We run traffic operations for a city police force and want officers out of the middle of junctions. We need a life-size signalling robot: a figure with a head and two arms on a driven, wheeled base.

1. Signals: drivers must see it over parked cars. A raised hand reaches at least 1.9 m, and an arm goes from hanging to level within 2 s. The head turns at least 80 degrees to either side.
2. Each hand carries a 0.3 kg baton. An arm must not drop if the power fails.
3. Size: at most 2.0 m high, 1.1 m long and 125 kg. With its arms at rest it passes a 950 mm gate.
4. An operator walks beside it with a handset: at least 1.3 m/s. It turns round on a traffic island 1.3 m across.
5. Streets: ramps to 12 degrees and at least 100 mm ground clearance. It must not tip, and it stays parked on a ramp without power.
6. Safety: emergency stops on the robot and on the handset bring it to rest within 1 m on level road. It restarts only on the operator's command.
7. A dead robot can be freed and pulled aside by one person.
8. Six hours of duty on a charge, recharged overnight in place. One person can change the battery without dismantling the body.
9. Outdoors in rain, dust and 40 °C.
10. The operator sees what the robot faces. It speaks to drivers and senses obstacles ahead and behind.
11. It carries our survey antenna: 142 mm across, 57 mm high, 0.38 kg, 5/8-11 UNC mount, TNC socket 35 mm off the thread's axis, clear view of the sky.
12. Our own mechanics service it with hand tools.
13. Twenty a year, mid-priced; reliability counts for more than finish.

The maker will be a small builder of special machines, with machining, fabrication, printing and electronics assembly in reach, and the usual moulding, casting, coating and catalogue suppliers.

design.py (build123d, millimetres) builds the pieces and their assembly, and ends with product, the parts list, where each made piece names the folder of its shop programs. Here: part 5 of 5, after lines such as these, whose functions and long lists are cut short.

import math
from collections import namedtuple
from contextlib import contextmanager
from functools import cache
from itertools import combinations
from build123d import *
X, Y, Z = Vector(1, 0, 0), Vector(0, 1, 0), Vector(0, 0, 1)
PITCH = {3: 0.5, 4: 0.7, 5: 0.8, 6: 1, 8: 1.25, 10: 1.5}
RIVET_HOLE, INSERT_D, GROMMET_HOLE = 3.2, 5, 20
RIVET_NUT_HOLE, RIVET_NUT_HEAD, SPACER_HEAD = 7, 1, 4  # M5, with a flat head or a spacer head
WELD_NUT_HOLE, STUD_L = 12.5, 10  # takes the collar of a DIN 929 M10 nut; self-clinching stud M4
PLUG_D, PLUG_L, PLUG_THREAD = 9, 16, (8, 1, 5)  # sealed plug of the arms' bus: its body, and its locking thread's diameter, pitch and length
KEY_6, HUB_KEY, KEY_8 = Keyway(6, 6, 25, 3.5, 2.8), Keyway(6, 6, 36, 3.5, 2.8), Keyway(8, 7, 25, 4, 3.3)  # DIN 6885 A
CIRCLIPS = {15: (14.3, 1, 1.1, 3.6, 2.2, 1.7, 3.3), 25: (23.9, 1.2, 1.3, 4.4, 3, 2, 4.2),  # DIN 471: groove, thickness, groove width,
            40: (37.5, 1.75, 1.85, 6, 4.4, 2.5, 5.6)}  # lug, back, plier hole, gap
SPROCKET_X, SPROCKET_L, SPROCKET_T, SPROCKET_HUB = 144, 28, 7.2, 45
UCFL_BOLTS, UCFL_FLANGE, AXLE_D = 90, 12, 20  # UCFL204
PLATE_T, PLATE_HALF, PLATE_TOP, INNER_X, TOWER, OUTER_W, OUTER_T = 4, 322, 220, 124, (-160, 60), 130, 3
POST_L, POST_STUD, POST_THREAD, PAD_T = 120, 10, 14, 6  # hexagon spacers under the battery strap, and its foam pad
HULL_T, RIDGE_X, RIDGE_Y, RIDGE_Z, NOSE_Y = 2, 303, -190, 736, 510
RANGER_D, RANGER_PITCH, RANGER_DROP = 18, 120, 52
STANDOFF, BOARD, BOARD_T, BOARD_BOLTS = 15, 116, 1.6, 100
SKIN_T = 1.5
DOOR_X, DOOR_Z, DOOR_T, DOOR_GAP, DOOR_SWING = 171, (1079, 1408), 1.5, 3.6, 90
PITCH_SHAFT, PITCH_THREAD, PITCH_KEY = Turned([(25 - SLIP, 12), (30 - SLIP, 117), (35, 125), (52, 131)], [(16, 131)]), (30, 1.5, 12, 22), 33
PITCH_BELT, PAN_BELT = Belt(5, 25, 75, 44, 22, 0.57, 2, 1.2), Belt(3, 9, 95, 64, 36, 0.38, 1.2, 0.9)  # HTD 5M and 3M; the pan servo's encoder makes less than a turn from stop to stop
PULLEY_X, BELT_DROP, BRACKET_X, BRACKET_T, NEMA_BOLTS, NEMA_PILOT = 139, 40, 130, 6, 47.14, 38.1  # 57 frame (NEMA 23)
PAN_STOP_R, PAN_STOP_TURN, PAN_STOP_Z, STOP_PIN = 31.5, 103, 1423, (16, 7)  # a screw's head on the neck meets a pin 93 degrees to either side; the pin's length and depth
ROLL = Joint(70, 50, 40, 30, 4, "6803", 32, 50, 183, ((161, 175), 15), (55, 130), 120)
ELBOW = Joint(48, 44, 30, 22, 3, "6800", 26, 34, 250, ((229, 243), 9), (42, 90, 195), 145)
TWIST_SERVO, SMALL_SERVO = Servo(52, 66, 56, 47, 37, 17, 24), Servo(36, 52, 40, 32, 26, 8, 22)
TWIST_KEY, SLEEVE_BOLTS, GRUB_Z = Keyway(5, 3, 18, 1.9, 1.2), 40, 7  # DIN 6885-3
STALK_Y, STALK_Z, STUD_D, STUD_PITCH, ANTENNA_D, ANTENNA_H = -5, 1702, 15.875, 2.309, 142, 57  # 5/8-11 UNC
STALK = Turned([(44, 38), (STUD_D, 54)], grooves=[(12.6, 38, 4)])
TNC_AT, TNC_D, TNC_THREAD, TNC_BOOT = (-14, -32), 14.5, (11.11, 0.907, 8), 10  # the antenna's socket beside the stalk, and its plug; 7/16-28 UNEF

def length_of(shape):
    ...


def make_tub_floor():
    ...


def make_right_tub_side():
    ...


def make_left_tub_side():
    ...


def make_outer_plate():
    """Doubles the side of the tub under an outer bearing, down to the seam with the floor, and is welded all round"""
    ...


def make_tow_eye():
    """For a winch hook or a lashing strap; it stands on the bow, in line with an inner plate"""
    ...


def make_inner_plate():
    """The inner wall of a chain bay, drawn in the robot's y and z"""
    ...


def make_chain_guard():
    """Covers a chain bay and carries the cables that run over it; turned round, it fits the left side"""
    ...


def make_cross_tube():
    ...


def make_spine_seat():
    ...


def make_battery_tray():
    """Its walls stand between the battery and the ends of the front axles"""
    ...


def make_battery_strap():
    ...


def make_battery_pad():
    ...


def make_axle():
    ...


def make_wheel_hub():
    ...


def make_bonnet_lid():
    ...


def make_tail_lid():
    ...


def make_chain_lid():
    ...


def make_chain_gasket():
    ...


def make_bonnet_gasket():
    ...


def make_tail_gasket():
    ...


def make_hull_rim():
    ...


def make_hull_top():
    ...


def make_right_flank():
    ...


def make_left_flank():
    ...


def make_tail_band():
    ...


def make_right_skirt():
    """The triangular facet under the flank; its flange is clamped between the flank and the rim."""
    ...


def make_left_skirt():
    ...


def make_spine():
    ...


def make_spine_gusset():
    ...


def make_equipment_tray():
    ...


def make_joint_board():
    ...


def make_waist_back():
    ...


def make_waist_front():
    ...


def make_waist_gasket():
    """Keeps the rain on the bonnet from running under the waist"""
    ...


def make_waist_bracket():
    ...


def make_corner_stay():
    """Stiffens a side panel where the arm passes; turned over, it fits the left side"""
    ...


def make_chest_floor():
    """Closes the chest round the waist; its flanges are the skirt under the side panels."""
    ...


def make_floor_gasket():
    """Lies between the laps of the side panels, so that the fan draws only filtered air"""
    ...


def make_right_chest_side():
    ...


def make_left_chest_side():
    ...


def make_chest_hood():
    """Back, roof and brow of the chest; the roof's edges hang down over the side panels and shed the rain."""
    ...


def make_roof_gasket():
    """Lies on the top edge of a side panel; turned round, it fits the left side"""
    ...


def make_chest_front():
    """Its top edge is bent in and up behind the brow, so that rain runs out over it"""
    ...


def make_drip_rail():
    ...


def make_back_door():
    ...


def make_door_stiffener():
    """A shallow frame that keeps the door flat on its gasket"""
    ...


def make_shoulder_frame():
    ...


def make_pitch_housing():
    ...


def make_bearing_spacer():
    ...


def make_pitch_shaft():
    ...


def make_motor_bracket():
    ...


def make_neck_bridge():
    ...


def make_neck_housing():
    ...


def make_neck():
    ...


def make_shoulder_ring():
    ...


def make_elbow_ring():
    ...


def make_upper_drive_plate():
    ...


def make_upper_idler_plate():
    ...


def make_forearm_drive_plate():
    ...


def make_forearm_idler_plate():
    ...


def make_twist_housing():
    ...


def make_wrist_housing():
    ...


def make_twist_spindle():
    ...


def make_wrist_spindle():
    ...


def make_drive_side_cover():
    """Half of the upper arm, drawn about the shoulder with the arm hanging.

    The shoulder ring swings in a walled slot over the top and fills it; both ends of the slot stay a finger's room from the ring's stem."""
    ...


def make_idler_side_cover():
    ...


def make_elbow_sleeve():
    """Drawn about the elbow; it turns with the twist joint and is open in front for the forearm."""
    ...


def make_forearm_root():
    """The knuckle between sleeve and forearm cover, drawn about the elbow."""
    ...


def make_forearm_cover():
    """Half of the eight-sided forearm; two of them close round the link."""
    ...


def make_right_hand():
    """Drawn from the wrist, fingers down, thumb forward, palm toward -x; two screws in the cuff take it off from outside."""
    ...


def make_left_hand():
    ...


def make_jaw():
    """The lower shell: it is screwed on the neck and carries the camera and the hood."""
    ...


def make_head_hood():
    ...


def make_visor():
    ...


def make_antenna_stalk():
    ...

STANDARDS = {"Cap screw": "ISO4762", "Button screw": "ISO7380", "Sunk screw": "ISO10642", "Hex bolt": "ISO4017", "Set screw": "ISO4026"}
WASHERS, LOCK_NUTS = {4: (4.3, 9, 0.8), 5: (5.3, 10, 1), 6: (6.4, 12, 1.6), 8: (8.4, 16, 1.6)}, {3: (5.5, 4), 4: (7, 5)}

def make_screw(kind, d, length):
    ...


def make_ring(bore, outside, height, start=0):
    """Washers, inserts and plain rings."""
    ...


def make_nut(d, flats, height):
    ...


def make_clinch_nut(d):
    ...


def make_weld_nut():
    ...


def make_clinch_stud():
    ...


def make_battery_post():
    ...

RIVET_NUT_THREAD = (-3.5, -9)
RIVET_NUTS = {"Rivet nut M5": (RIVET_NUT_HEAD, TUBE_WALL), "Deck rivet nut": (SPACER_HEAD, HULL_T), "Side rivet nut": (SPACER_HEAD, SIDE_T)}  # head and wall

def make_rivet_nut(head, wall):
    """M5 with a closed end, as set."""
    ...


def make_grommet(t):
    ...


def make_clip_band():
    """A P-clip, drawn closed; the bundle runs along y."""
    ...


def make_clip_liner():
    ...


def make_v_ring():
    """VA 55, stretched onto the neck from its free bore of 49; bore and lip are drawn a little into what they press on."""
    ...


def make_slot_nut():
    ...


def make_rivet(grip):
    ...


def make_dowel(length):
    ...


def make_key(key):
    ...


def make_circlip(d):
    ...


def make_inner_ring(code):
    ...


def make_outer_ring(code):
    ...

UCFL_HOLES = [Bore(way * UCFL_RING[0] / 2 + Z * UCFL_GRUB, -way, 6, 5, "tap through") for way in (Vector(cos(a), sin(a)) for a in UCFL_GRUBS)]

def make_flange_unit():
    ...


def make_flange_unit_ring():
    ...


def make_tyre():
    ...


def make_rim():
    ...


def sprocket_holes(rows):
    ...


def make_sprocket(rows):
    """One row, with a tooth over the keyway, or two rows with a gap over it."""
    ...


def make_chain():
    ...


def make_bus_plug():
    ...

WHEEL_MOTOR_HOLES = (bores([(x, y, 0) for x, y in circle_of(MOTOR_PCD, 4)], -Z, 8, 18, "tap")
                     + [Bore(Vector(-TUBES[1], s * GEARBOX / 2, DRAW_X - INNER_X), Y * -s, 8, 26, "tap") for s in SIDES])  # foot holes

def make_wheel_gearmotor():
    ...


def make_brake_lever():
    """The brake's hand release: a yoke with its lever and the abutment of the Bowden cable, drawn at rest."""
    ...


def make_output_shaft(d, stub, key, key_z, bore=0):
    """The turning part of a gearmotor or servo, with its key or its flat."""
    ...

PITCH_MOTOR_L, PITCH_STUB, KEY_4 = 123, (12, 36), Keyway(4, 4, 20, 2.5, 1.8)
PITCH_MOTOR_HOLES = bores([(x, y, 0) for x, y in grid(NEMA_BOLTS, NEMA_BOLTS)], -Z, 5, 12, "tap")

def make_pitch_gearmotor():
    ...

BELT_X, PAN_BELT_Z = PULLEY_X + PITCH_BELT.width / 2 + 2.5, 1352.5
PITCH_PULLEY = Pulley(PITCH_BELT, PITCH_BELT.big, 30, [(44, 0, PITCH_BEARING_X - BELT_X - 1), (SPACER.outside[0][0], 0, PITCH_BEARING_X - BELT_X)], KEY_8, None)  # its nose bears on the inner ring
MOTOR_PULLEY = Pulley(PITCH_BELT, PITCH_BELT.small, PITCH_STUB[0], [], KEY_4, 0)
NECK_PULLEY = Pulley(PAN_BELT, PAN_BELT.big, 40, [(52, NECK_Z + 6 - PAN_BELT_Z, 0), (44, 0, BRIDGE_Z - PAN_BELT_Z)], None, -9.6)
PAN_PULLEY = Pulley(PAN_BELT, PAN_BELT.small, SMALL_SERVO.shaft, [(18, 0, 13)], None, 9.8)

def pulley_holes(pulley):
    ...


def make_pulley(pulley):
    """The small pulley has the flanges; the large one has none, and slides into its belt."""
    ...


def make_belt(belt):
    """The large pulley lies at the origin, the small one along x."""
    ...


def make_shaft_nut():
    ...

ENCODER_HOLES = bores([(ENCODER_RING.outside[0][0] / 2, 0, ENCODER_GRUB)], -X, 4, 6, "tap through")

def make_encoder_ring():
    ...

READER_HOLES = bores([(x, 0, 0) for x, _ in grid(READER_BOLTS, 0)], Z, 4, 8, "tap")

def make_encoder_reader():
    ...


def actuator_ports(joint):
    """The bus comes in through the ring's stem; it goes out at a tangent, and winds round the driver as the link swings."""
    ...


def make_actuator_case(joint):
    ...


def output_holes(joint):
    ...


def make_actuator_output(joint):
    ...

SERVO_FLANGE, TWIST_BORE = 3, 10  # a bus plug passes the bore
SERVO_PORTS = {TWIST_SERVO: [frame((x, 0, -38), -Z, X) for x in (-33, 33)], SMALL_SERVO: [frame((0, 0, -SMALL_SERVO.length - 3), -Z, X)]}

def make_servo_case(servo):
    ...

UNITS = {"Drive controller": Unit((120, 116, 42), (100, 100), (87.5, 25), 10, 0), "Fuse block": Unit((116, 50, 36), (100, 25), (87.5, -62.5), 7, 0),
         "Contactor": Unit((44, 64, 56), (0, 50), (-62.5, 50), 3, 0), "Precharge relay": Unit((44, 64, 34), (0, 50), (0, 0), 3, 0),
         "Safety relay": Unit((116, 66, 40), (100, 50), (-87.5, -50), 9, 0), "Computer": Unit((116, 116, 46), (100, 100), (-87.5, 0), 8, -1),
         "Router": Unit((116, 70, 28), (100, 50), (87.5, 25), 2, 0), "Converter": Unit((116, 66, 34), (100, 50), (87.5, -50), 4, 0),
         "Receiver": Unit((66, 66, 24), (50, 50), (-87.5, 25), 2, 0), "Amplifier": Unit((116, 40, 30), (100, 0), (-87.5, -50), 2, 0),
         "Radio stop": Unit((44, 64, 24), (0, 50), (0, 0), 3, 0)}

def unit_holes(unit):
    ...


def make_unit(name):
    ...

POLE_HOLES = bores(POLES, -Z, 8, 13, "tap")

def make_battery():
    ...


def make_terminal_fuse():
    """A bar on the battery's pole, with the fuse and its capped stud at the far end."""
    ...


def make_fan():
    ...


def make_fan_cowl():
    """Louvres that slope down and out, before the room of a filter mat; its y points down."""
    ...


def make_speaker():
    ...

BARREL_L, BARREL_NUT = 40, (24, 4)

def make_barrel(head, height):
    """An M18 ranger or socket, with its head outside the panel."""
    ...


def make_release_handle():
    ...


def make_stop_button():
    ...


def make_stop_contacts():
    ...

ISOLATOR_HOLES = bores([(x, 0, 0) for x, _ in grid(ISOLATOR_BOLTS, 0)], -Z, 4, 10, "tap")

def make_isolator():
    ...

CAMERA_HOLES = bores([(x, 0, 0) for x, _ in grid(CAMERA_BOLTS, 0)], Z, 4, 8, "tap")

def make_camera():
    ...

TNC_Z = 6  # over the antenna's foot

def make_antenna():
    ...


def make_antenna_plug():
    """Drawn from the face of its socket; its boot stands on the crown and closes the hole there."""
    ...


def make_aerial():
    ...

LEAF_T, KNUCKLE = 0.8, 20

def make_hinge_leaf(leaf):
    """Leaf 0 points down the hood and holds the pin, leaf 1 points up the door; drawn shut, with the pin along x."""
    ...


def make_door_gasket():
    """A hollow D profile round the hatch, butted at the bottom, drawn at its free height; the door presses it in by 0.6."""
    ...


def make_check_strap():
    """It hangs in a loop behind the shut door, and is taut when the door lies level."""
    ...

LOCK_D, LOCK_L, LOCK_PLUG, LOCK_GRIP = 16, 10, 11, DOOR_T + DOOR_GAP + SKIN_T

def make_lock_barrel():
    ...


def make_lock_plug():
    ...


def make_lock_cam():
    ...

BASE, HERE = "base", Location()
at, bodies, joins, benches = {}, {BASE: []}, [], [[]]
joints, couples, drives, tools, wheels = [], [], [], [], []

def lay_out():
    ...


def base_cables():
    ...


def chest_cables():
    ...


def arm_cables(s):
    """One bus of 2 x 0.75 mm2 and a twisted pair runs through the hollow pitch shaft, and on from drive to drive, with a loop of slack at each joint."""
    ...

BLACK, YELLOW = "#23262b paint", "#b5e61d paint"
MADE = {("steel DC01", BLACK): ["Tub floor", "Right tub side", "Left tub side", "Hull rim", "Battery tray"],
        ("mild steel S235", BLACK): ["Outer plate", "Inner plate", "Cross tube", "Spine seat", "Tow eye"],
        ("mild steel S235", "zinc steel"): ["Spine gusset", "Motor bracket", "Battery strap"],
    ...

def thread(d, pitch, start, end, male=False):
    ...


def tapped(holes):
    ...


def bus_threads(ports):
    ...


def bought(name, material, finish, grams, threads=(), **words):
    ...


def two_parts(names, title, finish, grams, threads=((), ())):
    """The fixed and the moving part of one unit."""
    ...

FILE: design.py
def piece_list():
    pieces = {name: {"folder": name.lower().replace(" ", "_"), "material": material, "finish": finish} for (material, finish), names in MADE.items() for name in names}
    standards = STANDARDS | {"Washer": "ISO7089", "Lock nut": "ISO10511", "Clinch nut": "CLINCH"}
    for name in at:
        kind, _, size = name.rpartition(" ")
        if kind in standards:
            pieces[name] = {"bought": f"{standards[kind]} {size}"} | ({"finish": "blackened steel"} if kind in ("Button screw", "Hex bolt") else {})
    for code in ("6805", "6803", "6002", "6800"):
        pieces |= {f"{ring} ring {code}": {"bought": f"BEARING {code}"} for ring in ("Outer", "Inner")}
    pieces |= two_parts(("Outer ring 6006", "Inner ring 6006"), "deep groove ball bearing 6006-2RS, 30 x 55 x 13", "steel", (78, 38))
    pieces |= two_parts(("Outer ring 6808", "Inner ring 6808"), "thin-section ball bearing 6808-2RS, 40 x 52 x 7", "steel", (21, 12))
    pieces |= two_parts(("Flange unit", "Flange unit ring"), "two-bolt flange bearing UCFL204 with set screws, bore 20", BLACK, (388, 72), ((), tapped(UCFL_HOLES)))
    motor = "right-angle brushless servo gear motor 24 V 500 W, 40:1, with encoder, and spring brake of 30 N m at the output with hand release"
    pieces |= two_parts(("Wheel gearmotor", "Wheel gearmotor shaft"), motor, "dark grey paint", (4900, 190), (tapped(WHEEL_MOTOR_HOLES), ()))
    pieces["Brake lever"] = bought(motor, "steel", "zinc steel", 110)
    pieces |= two_parts(("Pitch gearmotor", "Pitch gearmotor shaft"), "brushless servo gearmotor, 57 frame, 24 V 60 W, planetary 100:1, with spring brake and RS-485 driver",
                        "black paint", (1350, 70), (tapped(PITCH_MOTOR_HOLES), ()))
    pieces |= two_parts(("Shoulder actuator", "Shoulder actuator output"), "joint actuator 70, IP65, 24 V 60 W, strain wave size 17, 100:1, with brake, absolute encoder and RS-485 driver",
                        "black paint", (740, 110), (bus_threads(actuator_ports(ROLL)), tapped(output_holes(ROLL))))
    pieces |= two_parts(("Elbow actuator", "Elbow actuator output"), "joint actuator 48, IP65, 24 V 30 W, 200:1, with absolute encoder and RS-485 driver",
                        "black paint", (320, 60), (bus_threads(actuator_ports(ELBOW)), tapped(output_holes(ELBOW))))
    pieces |= two_parts(("Twist servo", "Twist servo shaft"), "hollow-shaft bus servo 52, IP65, 24 V 25 W, 200:1, with absolute encoder", "black paint", (360, 40),
                        (bus_threads(SERVO_PORTS[TWIST_SERVO]), ()))
    pieces |= two_parts(("Small servo", "Small servo shaft"), "bus servo 36, IP65, 24 V 8 W, 250:1, with absolute encoder", "black paint", (140, 20), (bus_threads(SERVO_PORTS[SMALL_SERVO]), ()))
    pieces |= two_parts(("Hood leaf", "Door leaf"), "piano hinge 32 x 0.8, 340 long, steel, undrilled", YELLOW, (51, 43))
    wheel, lock, stop = "pneumatic wheel 3.25-8, 360 x 88, block tread, five-spoke rim", "cam lock 16 x 10, cranked cam 30", "mushroom emergency stop, 22 mm, IP65, with two-channel contact block"
    barrel_thread = [thread(RANGER_D, 1, (0, 0, 0), Z * -BARREL_L, True)]
    pieces |= {
        "Tyre": bought(wheel, "rubber", "#2b2d31 rubber", 1900), "Rim": bought(wheel, "PA6-GF30", "#1c1e22 plastic", 900),
        "Sprocket": bought("sprocket 08B-1, 17 teeth, bore 20, keyway 6", "steel C45", "steel", 380, tapped(sprocket_holes(1))),
        "Double sprocket": bought("double single sprocket 08B-1, 17 teeth, bore 20, keyway 6", "steel C45", "steel", 480, tapped(sprocket_holes(2))),
        "Chain": bought("roller chain 08B-1, simplex, 60 pitches", "steel", "grey steel", 533),
        "Pitch belt": bought("timing belt HTD 5M, 25 wide, endless, 375 long", "rubber", "black rubber", 32, flexible=True),
        "Pan belt": bought("timing belt HTD 3M, 9 wide, endless, 285 long", "rubber", "black rubber", 6, flexible=True),
        "Pitch pulley": bought("timing pulley HTD 5M, 44 teeth, for belt 25, without flanges, bore 30, keyway 8", "aluminium", "aluminium", 245),
        "Motor pulley": bought("timing pulley HTD 5M, 22 teeth, for belt 25, bore 12, keyway 4", "steel", "steel", 170, tapped(pulley_holes(MOTOR_PULLEY))),
        "Neck pulley": bought("timing pulley HTD 3M, 64 teeth, for belt 9, without flanges, bore 40", "aluminium", "aluminium", 80, tapped(pulley_holes(NECK_PULLEY))),
        "Pan pulley": bought("timing pulley HTD 3M, 36 teeth, for belt 9, bore 8", "aluminium", "aluminium", 35, tapped(pulley_holes(PAN_PULLEY))),
        "Key 6x6x25": bought("parallel key DIN6885 A 6 x 6 x 25, steel C45", "steel C45", "steel", 6.7),
        "Key 6x6x36": bought("parallel key DIN6885 A 6 x 6 x 36, steel C45", "steel C45", "steel", 9.8),
        "Key 8x7x25": bought("parallel key DIN6885 A 8 x 7 x 25, steel C45", "steel C45", "steel", 10.2),
        "Shaft nut": bought("self-locking shaft nut KM6, M30 x 1.5", "steel", "steel", 43, [thread(*PITCH_THREAD[:2], (0, 0, 0), Z * 7)]),
        "Weld nut M10": bought("hexagon weld nut DIN 929 M10", "mild steel S235", BLACK, 10, [thread(10, PITCH[10], Z * -1.15, Z * 8)]),
        "Slot nut M6": bought("T-slot nut with sprung ball, slot 8, M6", "steel", "zinc steel", 12, [thread(6, PITCH[6], Z * 1.2, Z * -5.2)]),
        "Standoff": bought("brass spacer M4 x 15, tapped through", "brass", "brass", 4, [thread(4, PITCH[4], (0, 0, 0), Z * STANDOFF)]),
        "Battery post": bought("hexagon spacer M6 x 120, male and female, 10 across flats", "steel", "zinc steel", 81,
                               [thread(6, PITCH[6], (0, 0, 0), Z * -POST_STUD, True), thread(6, PITCH[6], Z * POST_L, Z * (POST_L - POST_THREAD))]),
        "Clinch stud M4": bought("self-clinching stud M4 x 10, flush head", "steel", "zinc steel", 1, [thread(4, PITCH[4], Z * SKIN_T, Z * STUD_L, True)]),
        "Door gasket": bought("self-adhesive hollow D seal 9 x 4.2, soft EPDM sponge, 1220 long", "rubber", "black rubber", 12),
        "Check strap": bought("polyester webbing strap 12 x 1, 410 long, with two eyelets", "webbing", "black rubber", 4, flexible=True),
        "Bus plug": bought("bus plug M8 x 1, IP67, 2 x 10 A and 2 x signal, moulded on its cable", "plastic", "black plastic", 3, [thread(*PLUG_THREAD[:2], (0, 0, 0), Z * -PLUG_THREAD[2], True)]),
        "V-ring": bought("V-ring seal VA 55, NBR", "rubber", "black rubber", 6, flexible=True),
        "Terminal fuse": bought("battery terminal fuse block with fuse, 58 V 80 A", "copper", "red plastic", 75),
        "Nut M18x1": bought("panel nut M18 x 1, 24 across flats", "brass", "nickel", 8, [thread(RANGER_D, 1, (0, 0, 0), Z * BARREL_NUT[1])]),
        "Axle washer": bought("hardened washer DIN 6340 M8, 23 x 4", "steel", "blackened steel", 11),
        "Dowel": {"bought": "ISO2338 4x10"}, "Stop pin": {"bought": "ISO2338 4x16"}, "Insert M4": {"bought": "INSERT M4x6"},
        "Hood rivet": {"bought": "RIVET 3x2.3", "finish": YELLOW}, "Door rivet": {"bought": "RIVET 3x2.3", "finish": YELLOW},
        "Encoder ring": bought("magnetic encoder ring 46 x 25 x 12 on a hub, absolute", "aluminium", "dark grey plastic", 30, tapped(ENCODER_HOLES)),
        "Encoder reader": bought("magnetic encoder read head, absolute, 5 V, SSI", "plastic", "black plastic", 18, tapped(READER_HOLES)),
        "Battery": bought("LiFePO4 battery 25.6 V 50 Ah, 100 A, with protection board, thermistor and two handles", "ABS", "#2f4f7f plastic", 12000, tapped(POLE_HOLES)),
        "Fan": bought("axial fan 80 x 80 x 25, 12 V 2 W, 64 m3/h", "plastic", "black plastic", 85),
        "Fan cowl": bought("louvred filter cover for an 80 mm fan, with filter mat, IP54", "plastic", "black plastic", 35),
        "Speaker": bought("weatherproof loudspeaker 4 inch, 8 ohm, 15 W", "steel", "black paint", 330),
        "Ranger": bought("ultrasonic ranger M18 x 1, 24 V (10 to 30 V), RS-485", "plastic", "black plastic", 30, barrel_thread),
        "Charge socket": bought("charging socket M18 x 1, 2 poles of 15 A and a pilot, with cap", "plastic", "black plastic", 35, barrel_thread),
        "Release handle": bought("twist-to-lock T-handle M18 x 1 for a Bowden cable", "plastic", "red plastic", 70, barrel_thread),
        "Stop button": bought(stop, "plastic", "red plastic", 40, [thread(22, 1.5, (0, 0, 0), Z * -10, True)]),
        "Stop button nut": bought(stop, "plastic", "black plastic", 4, [thread(22, 1.5, (0, 0, 0), Z * 6)]), "Stop contacts": bought(stop, "plastic", "black plastic", 35),
        "Isolator": bought("battery isolator switch 48 V 200 A, panel mount", "plastic", "red plastic", 210, tapped(ISOLATOR_HOLES)),
        "Camera": bought("USB camera 38 x 38, 1080p, 5 V 1 W", "aluminium", "black paint", 55, tapped(CAMERA_HOLES)),
        "Antenna": bought("GNSS survey antenna 142, 5/8-11 UNC mount, TNC socket", "plastic", "#e4e6e3 plastic", 380,
                          [thread(STUD_D, STUD_PITCH, (0, 0, 0), Z * 20), thread(*TNC_THREAD[:2], (*TNC_AT, TNC_Z), (*TNC_AT, TNC_Z - TNC_THREAD[2]), True)]),
        "Antenna plug": bought("TNC plug with sealing boot, on a coaxial lead with an SMA plug", "brass", "dark grey plastic", 18, [thread(*TNC_THREAD[:2], (0, 0, 0), Z * (-TNC_THREAD[2] - 1))]),
        "Aerial": bought("self-adhesive combination antenna for 4G, Wi-Fi and 868 MHz, needs no ground plane", "plastic", "black plastic", 45),
        "Lock barrel": bought(lock, "zinc", "chrome", 8, [thread(LOCK_D, 1, (0, 0, 0), Z * -LOCK_L, True)]), "Lock plug": bought(lock, "zinc", "dark grey paint", 7),
        "Lock nut": bought(lock, "steel", "zinc steel", 2, [thread(LOCK_D, 1, (0, 0, 0), Z * 2.5)]), "Lock cam": bought(lock, "steel", "zinc steel", 8)}
    for (d, (groove, t, width, *_)), grams in zip(CIRCLIPS.items(), (0.718, 1.838, 6.01)):
        pieces[f"Circlip {d}"] = bought(f"shaft circlip DIN 471 {d} x {t}, groove {groove} x {width}", "spring steel", "blackened steel", grams, flexible=True)
    for name, (head, wall) in RIVET_NUTS.items():
        pieces[name] = bought(f"blind rivet nut M5, {'flat' if head == RIVET_NUT_HEAD else 'spacer'} head {head} high, closed end, sheet 0.5-3, steel", "steel", "zinc steel",
                              2.6 + 0.4 * head, [thread(5, PITCH[5], *(Z * z for z in RIVET_NUT_THREAD))], set=True)
    for name, t in (("Hull grommet", HULL_T), ("Chest grommet", SKIN_T)):
        pieces[name] = bought(f"rubber grommet for a 20 mm hole, 20 x 15, {t} mm panel", "rubber", "black rubber", 2, flexible=True)
    clip = "P-clip 13 mm, band 12 wide, rubber-lined steel, M5"
    pieces |= {"Clip band": bought(clip, "steel", "zinc steel", 6), "Clip liner": bought(clip, "rubber", "black rubber", 1.4, flexible=True)}
    for name, title, finish, grams in (
            ("Drive controller", "two-channel brushless motor controller 24 V, 2 x 40 A, with brake outputs, quick-stop input, RS-485 and a fused sensor supply", "aluminium", 650),
            ("Fuse block", "blade fuse block 32 V 100 A, two banks and a minus bus, with fuses 3, 10, 15 and 20 A", "black plastic", 190),
            ("Contactor", "DC contactor 100 A with mirror contact, coil 24 V 3 W", "black plastic", 330),
            ("Precharge relay", "precharge relay 24 V with a 2.2 ohm 50 W resistor and a 15 A fuse", "black plastic", 120),
            ("Safety relay", "programmable two-channel safety relay 24 V, with delayed outputs, monitored reset and feedback loop", "yellow plastic", 260),
            ("Radio stop", "two-channel radio emergency stop receiver 868 MHz, 24 V 2 W, with reset output", "yellow plastic", 110),
            ("Converter", "DC-DC converter 24 V to 12 V, 100 W, short-circuit proof, with two fan outlets fused at 1 A", "aluminium", 380),
            ("Computer", "fanless computer 12 V 25 W, with USB, RS-485, a watchdog contact and 12 V outlets", "dark grey paint", 720),
            ("Router", "4G and Wi-Fi router 12 V 5 W, with antenna sockets", "grey paint", 260), ("Receiver", "RTK GNSS receiver, USB, 5 V 1 W", "blue paint", 110),
            ("Amplifier", "audio amplifier 12 V 15 W", "black paint", 150)):
        pieces[name] = bought(title, "aluminium", finish, grams, tapped(unit_holes(UNITS[name])))
    pieces["Button screw M4x6"]["finish"] = YELLOW
    pieces["Pitch shaft"]["threads"] = [thread(*PITCH_THREAD[:2], *(Z * z for z in PITCH_THREAD[2:]), True)]
    pieces["Antenna stalk"]["threads"] = [thread(STUD_D, STUD_PITCH, Z * (STALK.outside[0][1] + 4), Z * length_of(STALK), True)]
    return pieces


def pose(seconds, **moves):
    return {"move": {name.replace("_", " "): value for name, value in moves.items()}, "seconds": seconds}


if __name__ == "__main__":
    lay_out()
    assembly = Compound(children=[
        *[place * make_tub_floor() for place in at["Tub floor"]],  # Tub floor
        *[place * make_right_tub_side() for place in at["Right tub side"]],  # Right tub side
        *[place * make_outer_plate() for place in at["Outer plate"]],  # Outer plate
        *[place * make_inner_plate() for place in at["Inner plate"]],  # Inner plate
        *[place * make_tow_eye() for place in at["Tow eye"]],  # Tow eye
        *[place * make_left_tub_side() for place in at["Left tub side"]],  # Left tub side
        *[place * make_cross_tube() for place in at["Cross tube"]],  # Cross tube
        *[place * make_spine_seat() for place in at["Spine seat"]],  # Spine seat
        *[place * make_battery_tray() for place in at["Battery tray"]],  # Battery tray
        *[place * make_hull_rim() for place in at["Hull rim"]],  # Hull rim
        *[place * make_axle() for place in at["Axle"]],  # Axle
        *[place * make_wheel_hub() for place in at["Wheel hub"]],  # Wheel hub
        *[place * make_chain_gasket() for place in at["Chain gasket"]],  # Chain gasket
        *[place * make_chain_lid() for place in at["Chain lid"]],  # Chain lid
        *[place * make_chain_guard() for place in at["Chain guard"]],  # Chain guard
        *[place * make_spine() for place in at["Spine"]],  # Spine
        *[place * make_spine_gusset() for place in at["Spine gusset"]],  # Spine gusset
        *[place * make_hull_top() for place in at["Hull top"]],  # Hull top
        *[place * make_right_flank() for place in at["Right flank"]],  # Right flank
        *[place * make_left_flank() for place in at["Left flank"]],  # Left flank

        *[place * make_tail_band() for place in at["Tail band"]],  # Tail band
        *[place * make_bonnet_gasket() for place in at["Bonnet gasket"]],  # Bonnet gasket
        *[place * make_tail_gasket() for place in at["Tail gasket"]],  # Tail gasket
        *[place * make_waist_gasket() for place in at["Waist gasket"]],  # Waist gasket
        *[place * make_right_skirt() for place in at["Right skirt"]],  # Right skirt
        *[place * make_left_skirt() for place in at["Left skirt"]],  # Left skirt
        *[place * make_waist_bracket() for place in at["Waist bracket"]],  # Waist bracket
        *[place * make_chest_floor() for place in at["Chest floor"]],  # Chest floor
        *[place * make_waist_back() for place in at["Waist back"]],  # Waist back
        *[place * make_waist_front() for place in at["Waist front"]],  # Waist front
        *[place * make_shoulder_frame() for place in at["Shoulder frame"]],  # Shoulder frame
        *[place * make_pitch_housing() for place in at["Pitch housing"]],  # Pitch housing
        *[place * make_bearing_spacer() for place in at["Bearing spacer"]],  # Bearing spacer
        *[place * make_motor_bracket() for place in at["Motor bracket"]],  # Motor bracket
        *[place * make_right_chest_side() for place in at["Right chest side"]],  # Right chest side
        *[place * make_corner_stay() for place in at["Corner stay"]],  # Corner stay
        *[place * make_shoulder_ring() for place in at["Shoulder ring"]],  # Shoulder ring
        *[place * make_pitch_shaft() for place in at["Pitch shaft"]],  # Pitch shaft
        *[place * make_upper_drive_plate() for place in at["Upper drive plate"]],  # Upper drive plate
        *[place * make_upper_idler_plate() for place in at["Upper idler plate"]],  # Upper idler plate
        *[place * make_elbow_ring() for place in at["Elbow ring"]],  # Elbow ring
        *[place * make_twist_spindle() for place in at["Twist spindle"]],  # Twist spindle
        *[place * make_forearm_drive_plate() for place in at["Forearm drive plate"]],  # Forearm drive plate
        *[place * make_forearm_idler_plate() for place in at["Forearm idler plate"]],  # Forearm idler plate
        *[place * make_forearm_root() for place in at["Forearm root"]],  # Forearm root
        *[place * make_wrist_housing() for place in at["Wrist housing"]],  # Wrist housing
        *[place * make_right_hand() for place in at["Right hand"]],  # Right hand
        *[place * make_wrist_spindle() for place in at["Wrist spindle"]],  # Wrist spindle
        *[place * make_forearm_cover() for place in at["Forearm cover"]],  # Forearm cover
        *[place * make_elbow_sleeve() for place in at["Elbow sleeve"]],  # Elbow sleeve
        *[place * make_twist_housing() for place in at["Twist housing"]],  # Twist housing
        *[place * make_drive_side_cover() for place in at["Drive side cover"]],  # Drive side cover
        *[place * make_idler_side_cover() for place in at["Idler side cover"]],  # Idler side cover
        *[place * make_left_chest_side() for place in at["Left chest side"]],  # Left chest side
        *[place * make_left_hand() for place in at["Left hand"]],  # Left hand
        *[place * make_neck_bridge() for place in at["Neck bridge"]],  # Neck bridge
        *[place * make_neck_housing() for place in at["Neck housing"]],  # Neck housing
        *[place * make_neck() for place in at["Neck"]],  # Neck
        *[place * make_equipment_tray() for place in at["Equipment tray"]],  # Equipment tray
        *[place * make_joint_board() for place in at["Joint board"]],  # Joint board
        *[place * make_chest_hood() for place in at["Chest hood"]],  # Chest hood
        *[place * make_roof_gasket() for place in at["Roof gasket"]],  # Roof gasket
        *[place * make_floor_gasket() for place in at["Floor gasket"]],  # Floor gasket
        *[place * make_drip_rail() for place in at["Drip rail"]],  # Drip rail
        *[place * make_back_door() for place in at["Back door"]],  # Back door
        *[place * make_door_stiffener() for place in at["Door stiffener"]],  # Door stiffener
        *[place * make_chest_front() for place in at["Chest front"]],  # Chest front
        *[place * make_jaw() for place in at["Jaw"]],  # Jaw
        *[place * make_head_hood() for place in at["Head hood"]],  # Head hood
        *[place * make_visor() for place in at["Visor"]],  # Visor
        *[place * make_antenna_stalk() for place in at["Antenna stalk"]],  # Antenna stalk
        *[place * make_battery_strap() for place in at["Battery strap"]],  # Battery strap
        *[place * make_battery_pad() for place in at["Battery pad"]],  # Battery pad
        *[place * make_bonnet_lid() for place in at["Bonnet lid"]],  # Bonnet lid
        *[place * make_tail_lid() for place in at["Tail lid"]],  # Tail lid
        *[place * make_flange_unit() for place in at["Flange unit"]],  # Flange unit
        *[place * make_flange_unit_ring() for place in at["Flange unit ring"]],  # Flange unit ring
        *[place * make_sprocket(1) for place in at["Sprocket"]],  # Sprocket
        *[place * make_key(KEY_6) for place in at["Key 6x6x25"]],  # Key 6x6x25
        *[place * make_key(HUB_KEY) for place in at["Key 6x6x36"]],  # Key 6x6x36
        *[place * make_ring(8.4, 23, 4) for place in at["Axle washer"]],  # Axle washer
        *[place * make_tyre() for place in at["Tyre"]],  # Tyre
        *[place * make_rim() for place in at["Rim"]],  # Rim
        *[place * make_sprocket(2) for place in at["Double sprocket"]],  # Double sprocket
        *[place * make_wheel_gearmotor() for place in at["Wheel gearmotor"]],  # Wheel gearmotor
        *[place * make_output_shaft(AXLE_D, SPROCKET_X + SPROCKET_L - INNER_X, KEY_6, SPROCKET_X + SPROCKET_L / 2 - INNER_X) for place in at["Wheel gearmotor shaft"]],  # Wheel gearmotor shaft
        *[place * make_brake_lever() for place in at["Brake lever"]],  # Brake lever
        *[place * make_chain() for place in at["Chain"]],  # Chain
        *[place * make_clip_band() for place in at["Clip band"]],  # Clip band
        *[place * make_clip_liner() for place in at["Clip liner"]],  # Clip liner
        *[place * make_fan() for place in at["Fan"]],  # Fan
        *[place * make_fan_cowl() for place in at["Fan cowl"]],  # Fan cowl
        *[place * make_release_handle() for place in at["Release handle"]],  # Release handle
        *[place * make_barrel(24, 6) for place in at["Charge socket"]],  # Charge socket
        *[place * make_battery_post() for place in at["Battery post"]],  # Battery post
        *[place * make_grommet(HULL_T) for place in at["Hull grommet"]],  # Hull grommet
        *[place * make_barrel(22, 3) for place in at["Ranger"]],  # Ranger
        *[place * make_stop_button() for place in at["Stop button"]],  # Stop button
        *[place * make_ring(22, 28, 6) for place in at["Stop button nut"]],  # Stop button nut
        *[place * make_stop_contacts() for place in at["Stop contacts"]],  # Stop contacts
        *[place * make_isolator() for place in at["Isolator"]],  # Isolator
        *[place * make_grommet(SKIN_T) for place in at["Chest grommet"]],  # Chest grommet
        *[place * make_outer_ring("6006") for place in at["Outer ring 6006"]],  # Outer ring 6006
        *[place * make_inner_ring("6006") for place in at["Inner ring 6006"]],  # Inner ring 6006
        *[place * make_pitch_gearmotor() for place in at["Pitch gearmotor"]],  # Pitch gearmotor
        *[place * make_output_shaft(*PITCH_STUB, KEY_4, BELT_X - BRACKET_X) for place in at["Pitch gearmotor shaft"]],  # Pitch gearmotor shaft
        *[place * make_pulley(MOTOR_PULLEY) for place in at["Motor pulley"]],  # Motor pulley
        *[place * make_actuator_case(ROLL) for place in at["Shoulder actuator"]],  # Shoulder actuator
        *[place * make_actuator_output(ROLL) for place in at["Shoulder actuator output"]],  # Shoulder actuator output
        *[place * make_bus_plug() for place in at["Bus plug"]],  # Bus plug
        *[place * make_dowel(10) for place in at["Dowel"]],  # Dowel
        *[place * make_dowel(STOP_PIN[0]) for place in at["Stop pin"]],  # Stop pin
        *[place * make_outer_ring("6803") for place in at["Outer ring 6803"]],  # Outer ring 6803
        *[place * make_inner_ring("6803") for place in at["Inner ring 6803"]],  # Inner ring 6803
        *[place * make_actuator_case(ELBOW) for place in at["Elbow actuator"]],  # Elbow actuator
        *[place * make_actuator_output(ELBOW) for place in at["Elbow actuator output"]],  # Elbow actuator output
        *[place * make_outer_ring("6800") for place in at["Outer ring 6800"]],  # Outer ring 6800
        *[place * make_inner_ring("6800") for place in at["Inner ring 6800"]],  # Inner ring 6800
        *[place * make_outer_ring("6002") for place in at["Outer ring 6002"]],  # Outer ring 6002
        *[place * make_inner_ring("6002") for place in at["Inner ring 6002"]],  # Inner ring 6002
        *[place * make_circlip(15) for place in at["Circlip 15"]],  # Circlip 15
        *[place * make_servo_case(SMALL_SERVO) for place in at["Small servo"]],  # Small servo
        *[place * make_output_shaft(SMALL_SERVO.shaft, SMALL_SERVO.stub, None, 4) for place in at["Small servo shaft"]],  # Small servo shaft
        *[place * make_outer_ring("6805") for place in at["Outer ring 6805"]],  # Outer ring 6805
        *[place * make_inner_ring("6805") for place in at["Inner ring 6805"]],  # Inner ring 6805
        *[place * make_circlip(25) for place in at["Circlip 25"]],  # Circlip 25
        *[place * make_servo_case(TWIST_SERVO) for place in at["Twist servo"]],  # Twist servo
        *[place * make_output_shaft(TWIST_SERVO.shaft, TWIST_SERVO.stub, TWIST_KEY, 13.5, TWIST_BORE) for place in at["Twist servo shaft"]],  # Twist servo shaft
        *[place * make_key(KEY_8) for place in at["Key 8x7x25"]],  # Key 8x7x25
        *[place * make_pulley(PITCH_PULLEY) for place in at["Pitch pulley"]],  # Pitch pulley
        *[place * make_shaft_nut() for place in at["Shaft nut"]],  # Shaft nut
        *[place * make_encoder_ring() for place in at["Encoder ring"]],  # Encoder ring
        *[place * make_belt(PITCH_BELT) for place in at["Pitch belt"]],  # Pitch belt
        *[place * make_encoder_reader() for place in at["Encoder reader"]],  # Encoder reader
        *[place * make_outer_ring("6808") for place in at["Outer ring 6808"]],  # Outer ring 6808
        *[place * make_inner_ring("6808") for place in at["Inner ring 6808"]],  # Inner ring 6808
        *[place * make_pulley(NECK_PULLEY) for place in at["Neck pulley"]],  # Neck pulley
        *[place * make_circlip(40) for place in at["Circlip 40"]],  # Circlip 40
        *[place * make_pulley(PAN_PULLEY) for place in at["Pan pulley"]],  # Pan pulley
        *[place * make_belt(PAN_BELT) for place in at["Pan belt"]],  # Pan belt
        *[place * make_unit("Computer") for place in at["Computer"]],  # Computer
        *[place * make_nut(4, 7, STANDOFF) for place in at["Standoff"]],  # Standoff
        *[place * make_unit("Router") for place in at["Router"]],  # Router
        *[place * make_unit("Receiver") for place in at["Receiver"]],  # Receiver
        *[place * make_unit("Amplifier") for place in at["Amplifier"]],  # Amplifier
        *[place * make_unit("Radio stop") for place in at["Radio stop"]],  # Radio stop
        *[place * make_clinch_stud() for place in at["Clinch stud M4"]],  # Clinch stud M4
        *[place * make_door_gasket() for place in at["Door gasket"]],  # Door gasket
        *[place * make_check_strap() for place in at["Check strap"]],  # Check strap
        *[place * make_hinge_leaf(0) for place in at["Hood leaf"]],  # Hood leaf
        *[place * make_hinge_leaf(1) for place in at["Door leaf"]],  # Door leaf
        *[place * make_rivet(DOOR_T + LEAF_T) for place in at["Door rivet"]],  # Door rivet
        *[place * make_lock_barrel() for place in at["Lock barrel"]],  # Lock barrel
        *[place * make_lock_plug() for place in at["Lock plug"]],  # Lock plug
        *[place * make_nut(LOCK_D, 19, 2.5) for place in at["Lock nut"]],  # Lock nut
        *[place * make_lock_cam() for place in at["Lock cam"]],  # Lock cam
        *[place * make_rivet(SKIN_T + LEAF_T) for place in at["Hood rivet"]],  # Hood rivet
        *[place * make_speaker() for place in at["Speaker"]],  # Speaker
        *[place * make_v_ring() for place in at["V-ring"]],  # V-ring
        *[place * make_camera() for place in at["Camera"]],  # Camera
        *[place * make_antenna() for place in at["Antenna"]],  # Antenna
        *[place * make_antenna_plug() for place in at["Antenna plug"]],  # Antenna plug
        *[place * make_aerial() for place in at["Aerial"]],  # Aerial
        *[place * make_unit("Drive controller") for place in at["Drive controller"]],  # Drive controller
        *[place * make_unit("Fuse block") for place in at["Fuse block"]],  # Fuse block
        *[place * make_unit("Contactor") for place in at["Contactor"]],  # Contactor
        *[place * make_unit("Precharge relay") for place in at["Precharge relay"]],  # Precharge relay
        *[place * make_unit("Safety relay") for place in at["Safety relay"]],  # Safety relay
        *[place * make_unit("Converter") for place in at["Converter"]],  # Converter
        *[place * make_battery() for place in at["Battery"]],  # Battery
        *[place * make_terminal_fuse() for place in at["Terminal fuse"]],  # Terminal fuse
        *[place * make_screw("Button screw", 4, 10) for place in at["Button screw M4x10"]],  # Button screw M4x10
        *[place * make_screw("Button screw", 4, 12) for place in at["Button screw M4x12"]],  # Button screw M4x12
        *[place * make_screw("Button screw", 4, 35) for place in at["Button screw M4x35"]],  # Button screw M4x35
        *[place * make_screw("Button screw", 4, 6) for place in at["Button screw M4x6"]],  # Button screw M4x6
        *[place * make_screw("Button screw", 4, 8) for place in at["Button screw M4x8"]],  # Button screw M4x8
        *[place * make_screw("Button screw", 5, 10) for place in at["Button screw M5x10"]],  # Button screw M5x10
        *[place * make_screw("Button screw", 5, 16) for place in at["Button screw M5x16"]],  # Button screw M5x16
        *[place * make_screw("Button screw", 5, 8) for place in at["Button screw M5x8"]],  # Button screw M5x8
        *[place * make_screw("Cap screw", 3, 10) for place in at["Cap screw M3x10"]],  # Cap screw M3x10
        *[place * make_screw("Cap screw", 3, 12) for place in at["Cap screw M3x12"]],  # Cap screw M3x12
        *[place * make_screw("Cap screw", 3, 8) for place in at["Cap screw M3x8"]],  # Cap screw M3x8
        *[place * make_screw("Cap screw", 4, 10) for place in at["Cap screw M4x10"]],  # Cap screw M4x10
        *[place * make_screw("Cap screw", 4, 12) for place in at["Cap screw M4x12"]],  # Cap screw M4x12
        *[place * make_screw("Cap screw", 4, 14) for place in at["Cap screw M4x14"]],  # Cap screw M4x14
        *[place * make_screw("Cap screw", 4, 16) for place in at["Cap screw M4x16"]],  # Cap screw M4x16
        *[place * make_screw("Cap screw", 4, 8) for place in at["Cap screw M4x8"]],  # Cap screw M4x8
        *[place * make_screw("Cap screw", 5, 14) for place in at["Cap screw M5x14"]],  # Cap screw M5x14
        *[place * make_screw("Cap screw", 5, 16) for place in at["Cap screw M5x16"]],  # Cap screw M5x16
        *[place * make_screw("Cap screw", 6, 12) for place in at["Cap screw M6x12"]],  # Cap screw M6x12
        *[place * make_screw("Cap screw", 6, 14) for place in at["Cap screw M6x14"]],  # Cap screw M6x14
        *[place * make_screw("Cap screw", 8, 20) for place in at["Cap screw M8x20"]],  # Cap screw M8x20
        *[place * make_screw("Cap screw", 8, 25) for place in at["Cap screw M8x25"]],  # Cap screw M8x25
        *[place * make_clinch_nut(4) for place in at["Clinch nut M4"]],  # Clinch nut M4
        *[place * make_clinch_nut(5) for place in at["Clinch nut M5"]],  # Clinch nut M5
        *[place * make_clinch_nut(6) for place in at["Clinch nut M6"]],  # Clinch nut M6
        *[place * make_screw("Hex bolt", 10, 16) for place in at["Hex bolt M10x16"]],  # Hex bolt M10x16
        *[place * make_screw("Hex bolt", 10, 25) for place in at["Hex bolt M10x25"]],  # Hex bolt M10x25
        *[place * make_screw("Hex bolt", 8, 12) for place in at["Hex bolt M8x12"]],  # Hex bolt M8x12
        *[place * make_screw("Hex bolt", 8, 16) for place in at["Hex bolt M8x16"]],  # Hex bolt M8x16
        *[place * make_screw("Hex bolt", 8, 20) for place in at["Hex bolt M8x20"]],  # Hex bolt M8x20
        *[place * make_screw("Hex bolt", 8, 25) for place in at["Hex bolt M8x25"]],  # Hex bolt M8x25
        *[place * make_screw("Hex bolt", 8, 60) for place in at["Hex bolt M8x60"]],  # Hex bolt M8x60
        *[place * make_ring(4, INSERT_D, 6, -6) for place in at["Insert M4"]],  # Insert M4
        *[place * make_nut(3, *LOCK_NUTS[3]) for place in at["Lock nut M3"]],  # Lock nut M3
        *[place * make_nut(4, *LOCK_NUTS[4]) for place in at["Lock nut M4"]],  # Lock nut M4
        *[place * make_nut(RANGER_D, *BARREL_NUT) for place in at["Nut M18x1"]],  # Nut M18x1
        *[place * make_rivet_nut(*RIVET_NUTS["Rivet nut M5"]) for place in at["Rivet nut M5"]],  # Rivet nut M5
        *[place * make_rivet_nut(*RIVET_NUTS["Deck rivet nut"]) for place in at["Deck rivet nut"]],  # Deck rivet nut
        *[place * make_rivet_nut(*RIVET_NUTS["Side rivet nut"]) for place in at["Side rivet nut"]],  # Side rivet nut
        *[place * make_screw("Set screw", 4, 5) for place in at["Set screw M4x5"]],  # Set screw M4x5
        *[place * make_screw("Set screw", 4, 6) for place in at["Set screw M4x6"]],  # Set screw M4x6
        *[place * make_screw("Set screw", 6, 10) for place in at["Set screw M6x10"]],  # Set screw M6x10
        *[place * make_screw("Set screw", 6, 6) for place in at["Set screw M6x6"]],  # Set screw M6x6
        *[place * make_slot_nut() for place in at["Slot nut M6"]],  # Slot nut M6
        *[place * make_screw("Sunk screw", 3, 12) for place in at["Sunk screw M3x12"]],  # Sunk screw M3x12
        *[place * make_screw("Sunk screw", 4, 12) for place in at["Sunk screw M4x12"]],  # Sunk screw M4x12
        *[place * make_ring(*WASHERS[4]) for place in at["Washer M4"]],  # Washer M4
        *[place * make_ring(*WASHERS[5]) for place in at["Washer M5"]],  # Washer M5
        *[place * make_ring(*WASHERS[6]) for place in at["Washer M6"]],  # Washer M6
        *[place * make_ring(*WASHERS[8]) for place in at["Washer M8"]],  # Washer M8
        *[place * make_weld_nut() for place in at["Weld nut M10"]],  # Weld nut M10
    ])

    product = {
        "name": "Traffic police robot",
        "yearly": 20,
        "pieces": piece_list(),
        "bodies": bodies,
        "joins": joins,
        "joints": joints,
        "slings": [["Check strap-1", BASE, "door"]],
        "couples": couples,
        "rolls": {"along": [0, 1, 0], "wheels": wheels},
        "drives": drives,
        "tools": tools,
        # Battery rail, 25.6 V, 16 mm2: battery, 80 A fuse on its plus pole, isolator, first contactor. From that stud the fuse block feeds the converter (10 A, 2 x 1.5 mm2),
        #   the charge socket (15 A) and the safety relay (3 A); each of these cables has its own minus core.
        # Stop circuit: the two channels of the safety relay run through both stop buttons and the radio stop, and it also reads the computer's watchdog contact (by way of
        #   the radio stop's cable), the charge socket's pilot and both mirror contacts. It starts only on the reset of the radio handset, and not with a welded contactor or
        #   on the charger: first contactor, then precharge for 0.5 s through 2.2 ohm (12 A) across the second, then that one. On a stop it first gives the drive controller
        #   a quick stop at 2 m/s2, and drops both contactors 1 s later; the spring brakes then close. If the supply fails they stop the robot alone: 2 x 30 N m give
        #   0.34 g at 100 kg, and the rear wheels lift at 0.405 g with both arms forward. Two handles on the bow free the brakes.
        # Against tipping on slopes, the drive controller speeds up at 0.5 m/s2 at most, and limits the braking torque of both sides together to the 60 N m of the
        #   spring brakes, in a quick stop too. By a tilt sensor on the joint board, the computer holds it to 1 m/s down steep ramps, and to 0.3 m/s backing down them.
        # Drive rail, 25.6 V, 94 A for seconds, behind both contactors: the drive controller runs each wheel motor (39 A peak), its brake and its encoder over one hybrid cable.
        # Joint rail, 25.6 V, 16 A, fused at 20 A, 2 x 2.5 mm2 from the drive rail to the joint board, fused there for each outlet. Four cores carry it and RS-485 to each
        #   pitch motor (5 A), to the pan servo (2 A), and through each pitch shaft to roll, twist, elbow and wrist (7.5 A on 2 x 0.75 mm2 all the way; their drivers are
        #   limited to 3, 1.7, 2 and 0.6 A). Every joint unit has its own driver and encoder, and those of the shoulders work their own brakes; each ring encoder is read by
        #   its pitch motor's driver. A stop thus cuts all drives, and the brakes close.
        # 12 V, 8 A from the converter: both fans (1 A each) and the computer; the computer feeds and runs router and amplifier (speaker), and over USB camera, receiver
        #   and joint board; it runs the drive controller over RS-485. Coaxial leads run up the neck from the
        #   receiver to the antenna, and from router and radio stop to the aerial in the nylon head.
        # Sensor bus, 25.6 V, fused at 1 A in the drive controller: four cores carry it and RS-485 to the six rangers.
        "cables": base_cables() + chest_cables() + arm_cables(1) + arm_cables(-1),
        "order": benches[0],
        "show": [
            pose(1.5, roll=700, head_pan=-40),
            pose(1.5, right_shoulder_pitch=25, right_elbow_bend=45, right_wrist_twist=80, right_arm_twist=-14, right_shoulder_roll=10,
                 left_shoulder_roll=84, left_elbow_bend=-30, left_arm_twist=-80, left_wrist_twist=-60, head_pan=70),
            pose(0.8, left_elbow_bend=70), pose(0.8, left_elbow_bend=-25), pose(0.8, left_elbow_bend=70),
            pose(1.5, left_shoulder_pitch=85, left_shoulder_roll=10, left_arm_twist=0, left_elbow_bend=-20, left_wrist_twist=0,
                 right_shoulder_pitch=-65, right_shoulder_roll=80, right_elbow_bend=-35, right_wrist_twist=0, head_pan=-60)],
        "spec": {"grams": 100000,
                 "volts": 25.6, "watts": 170, "run_hours": 6},  # the mean draw on duty: signalling, and driving a tenth of the time
    }
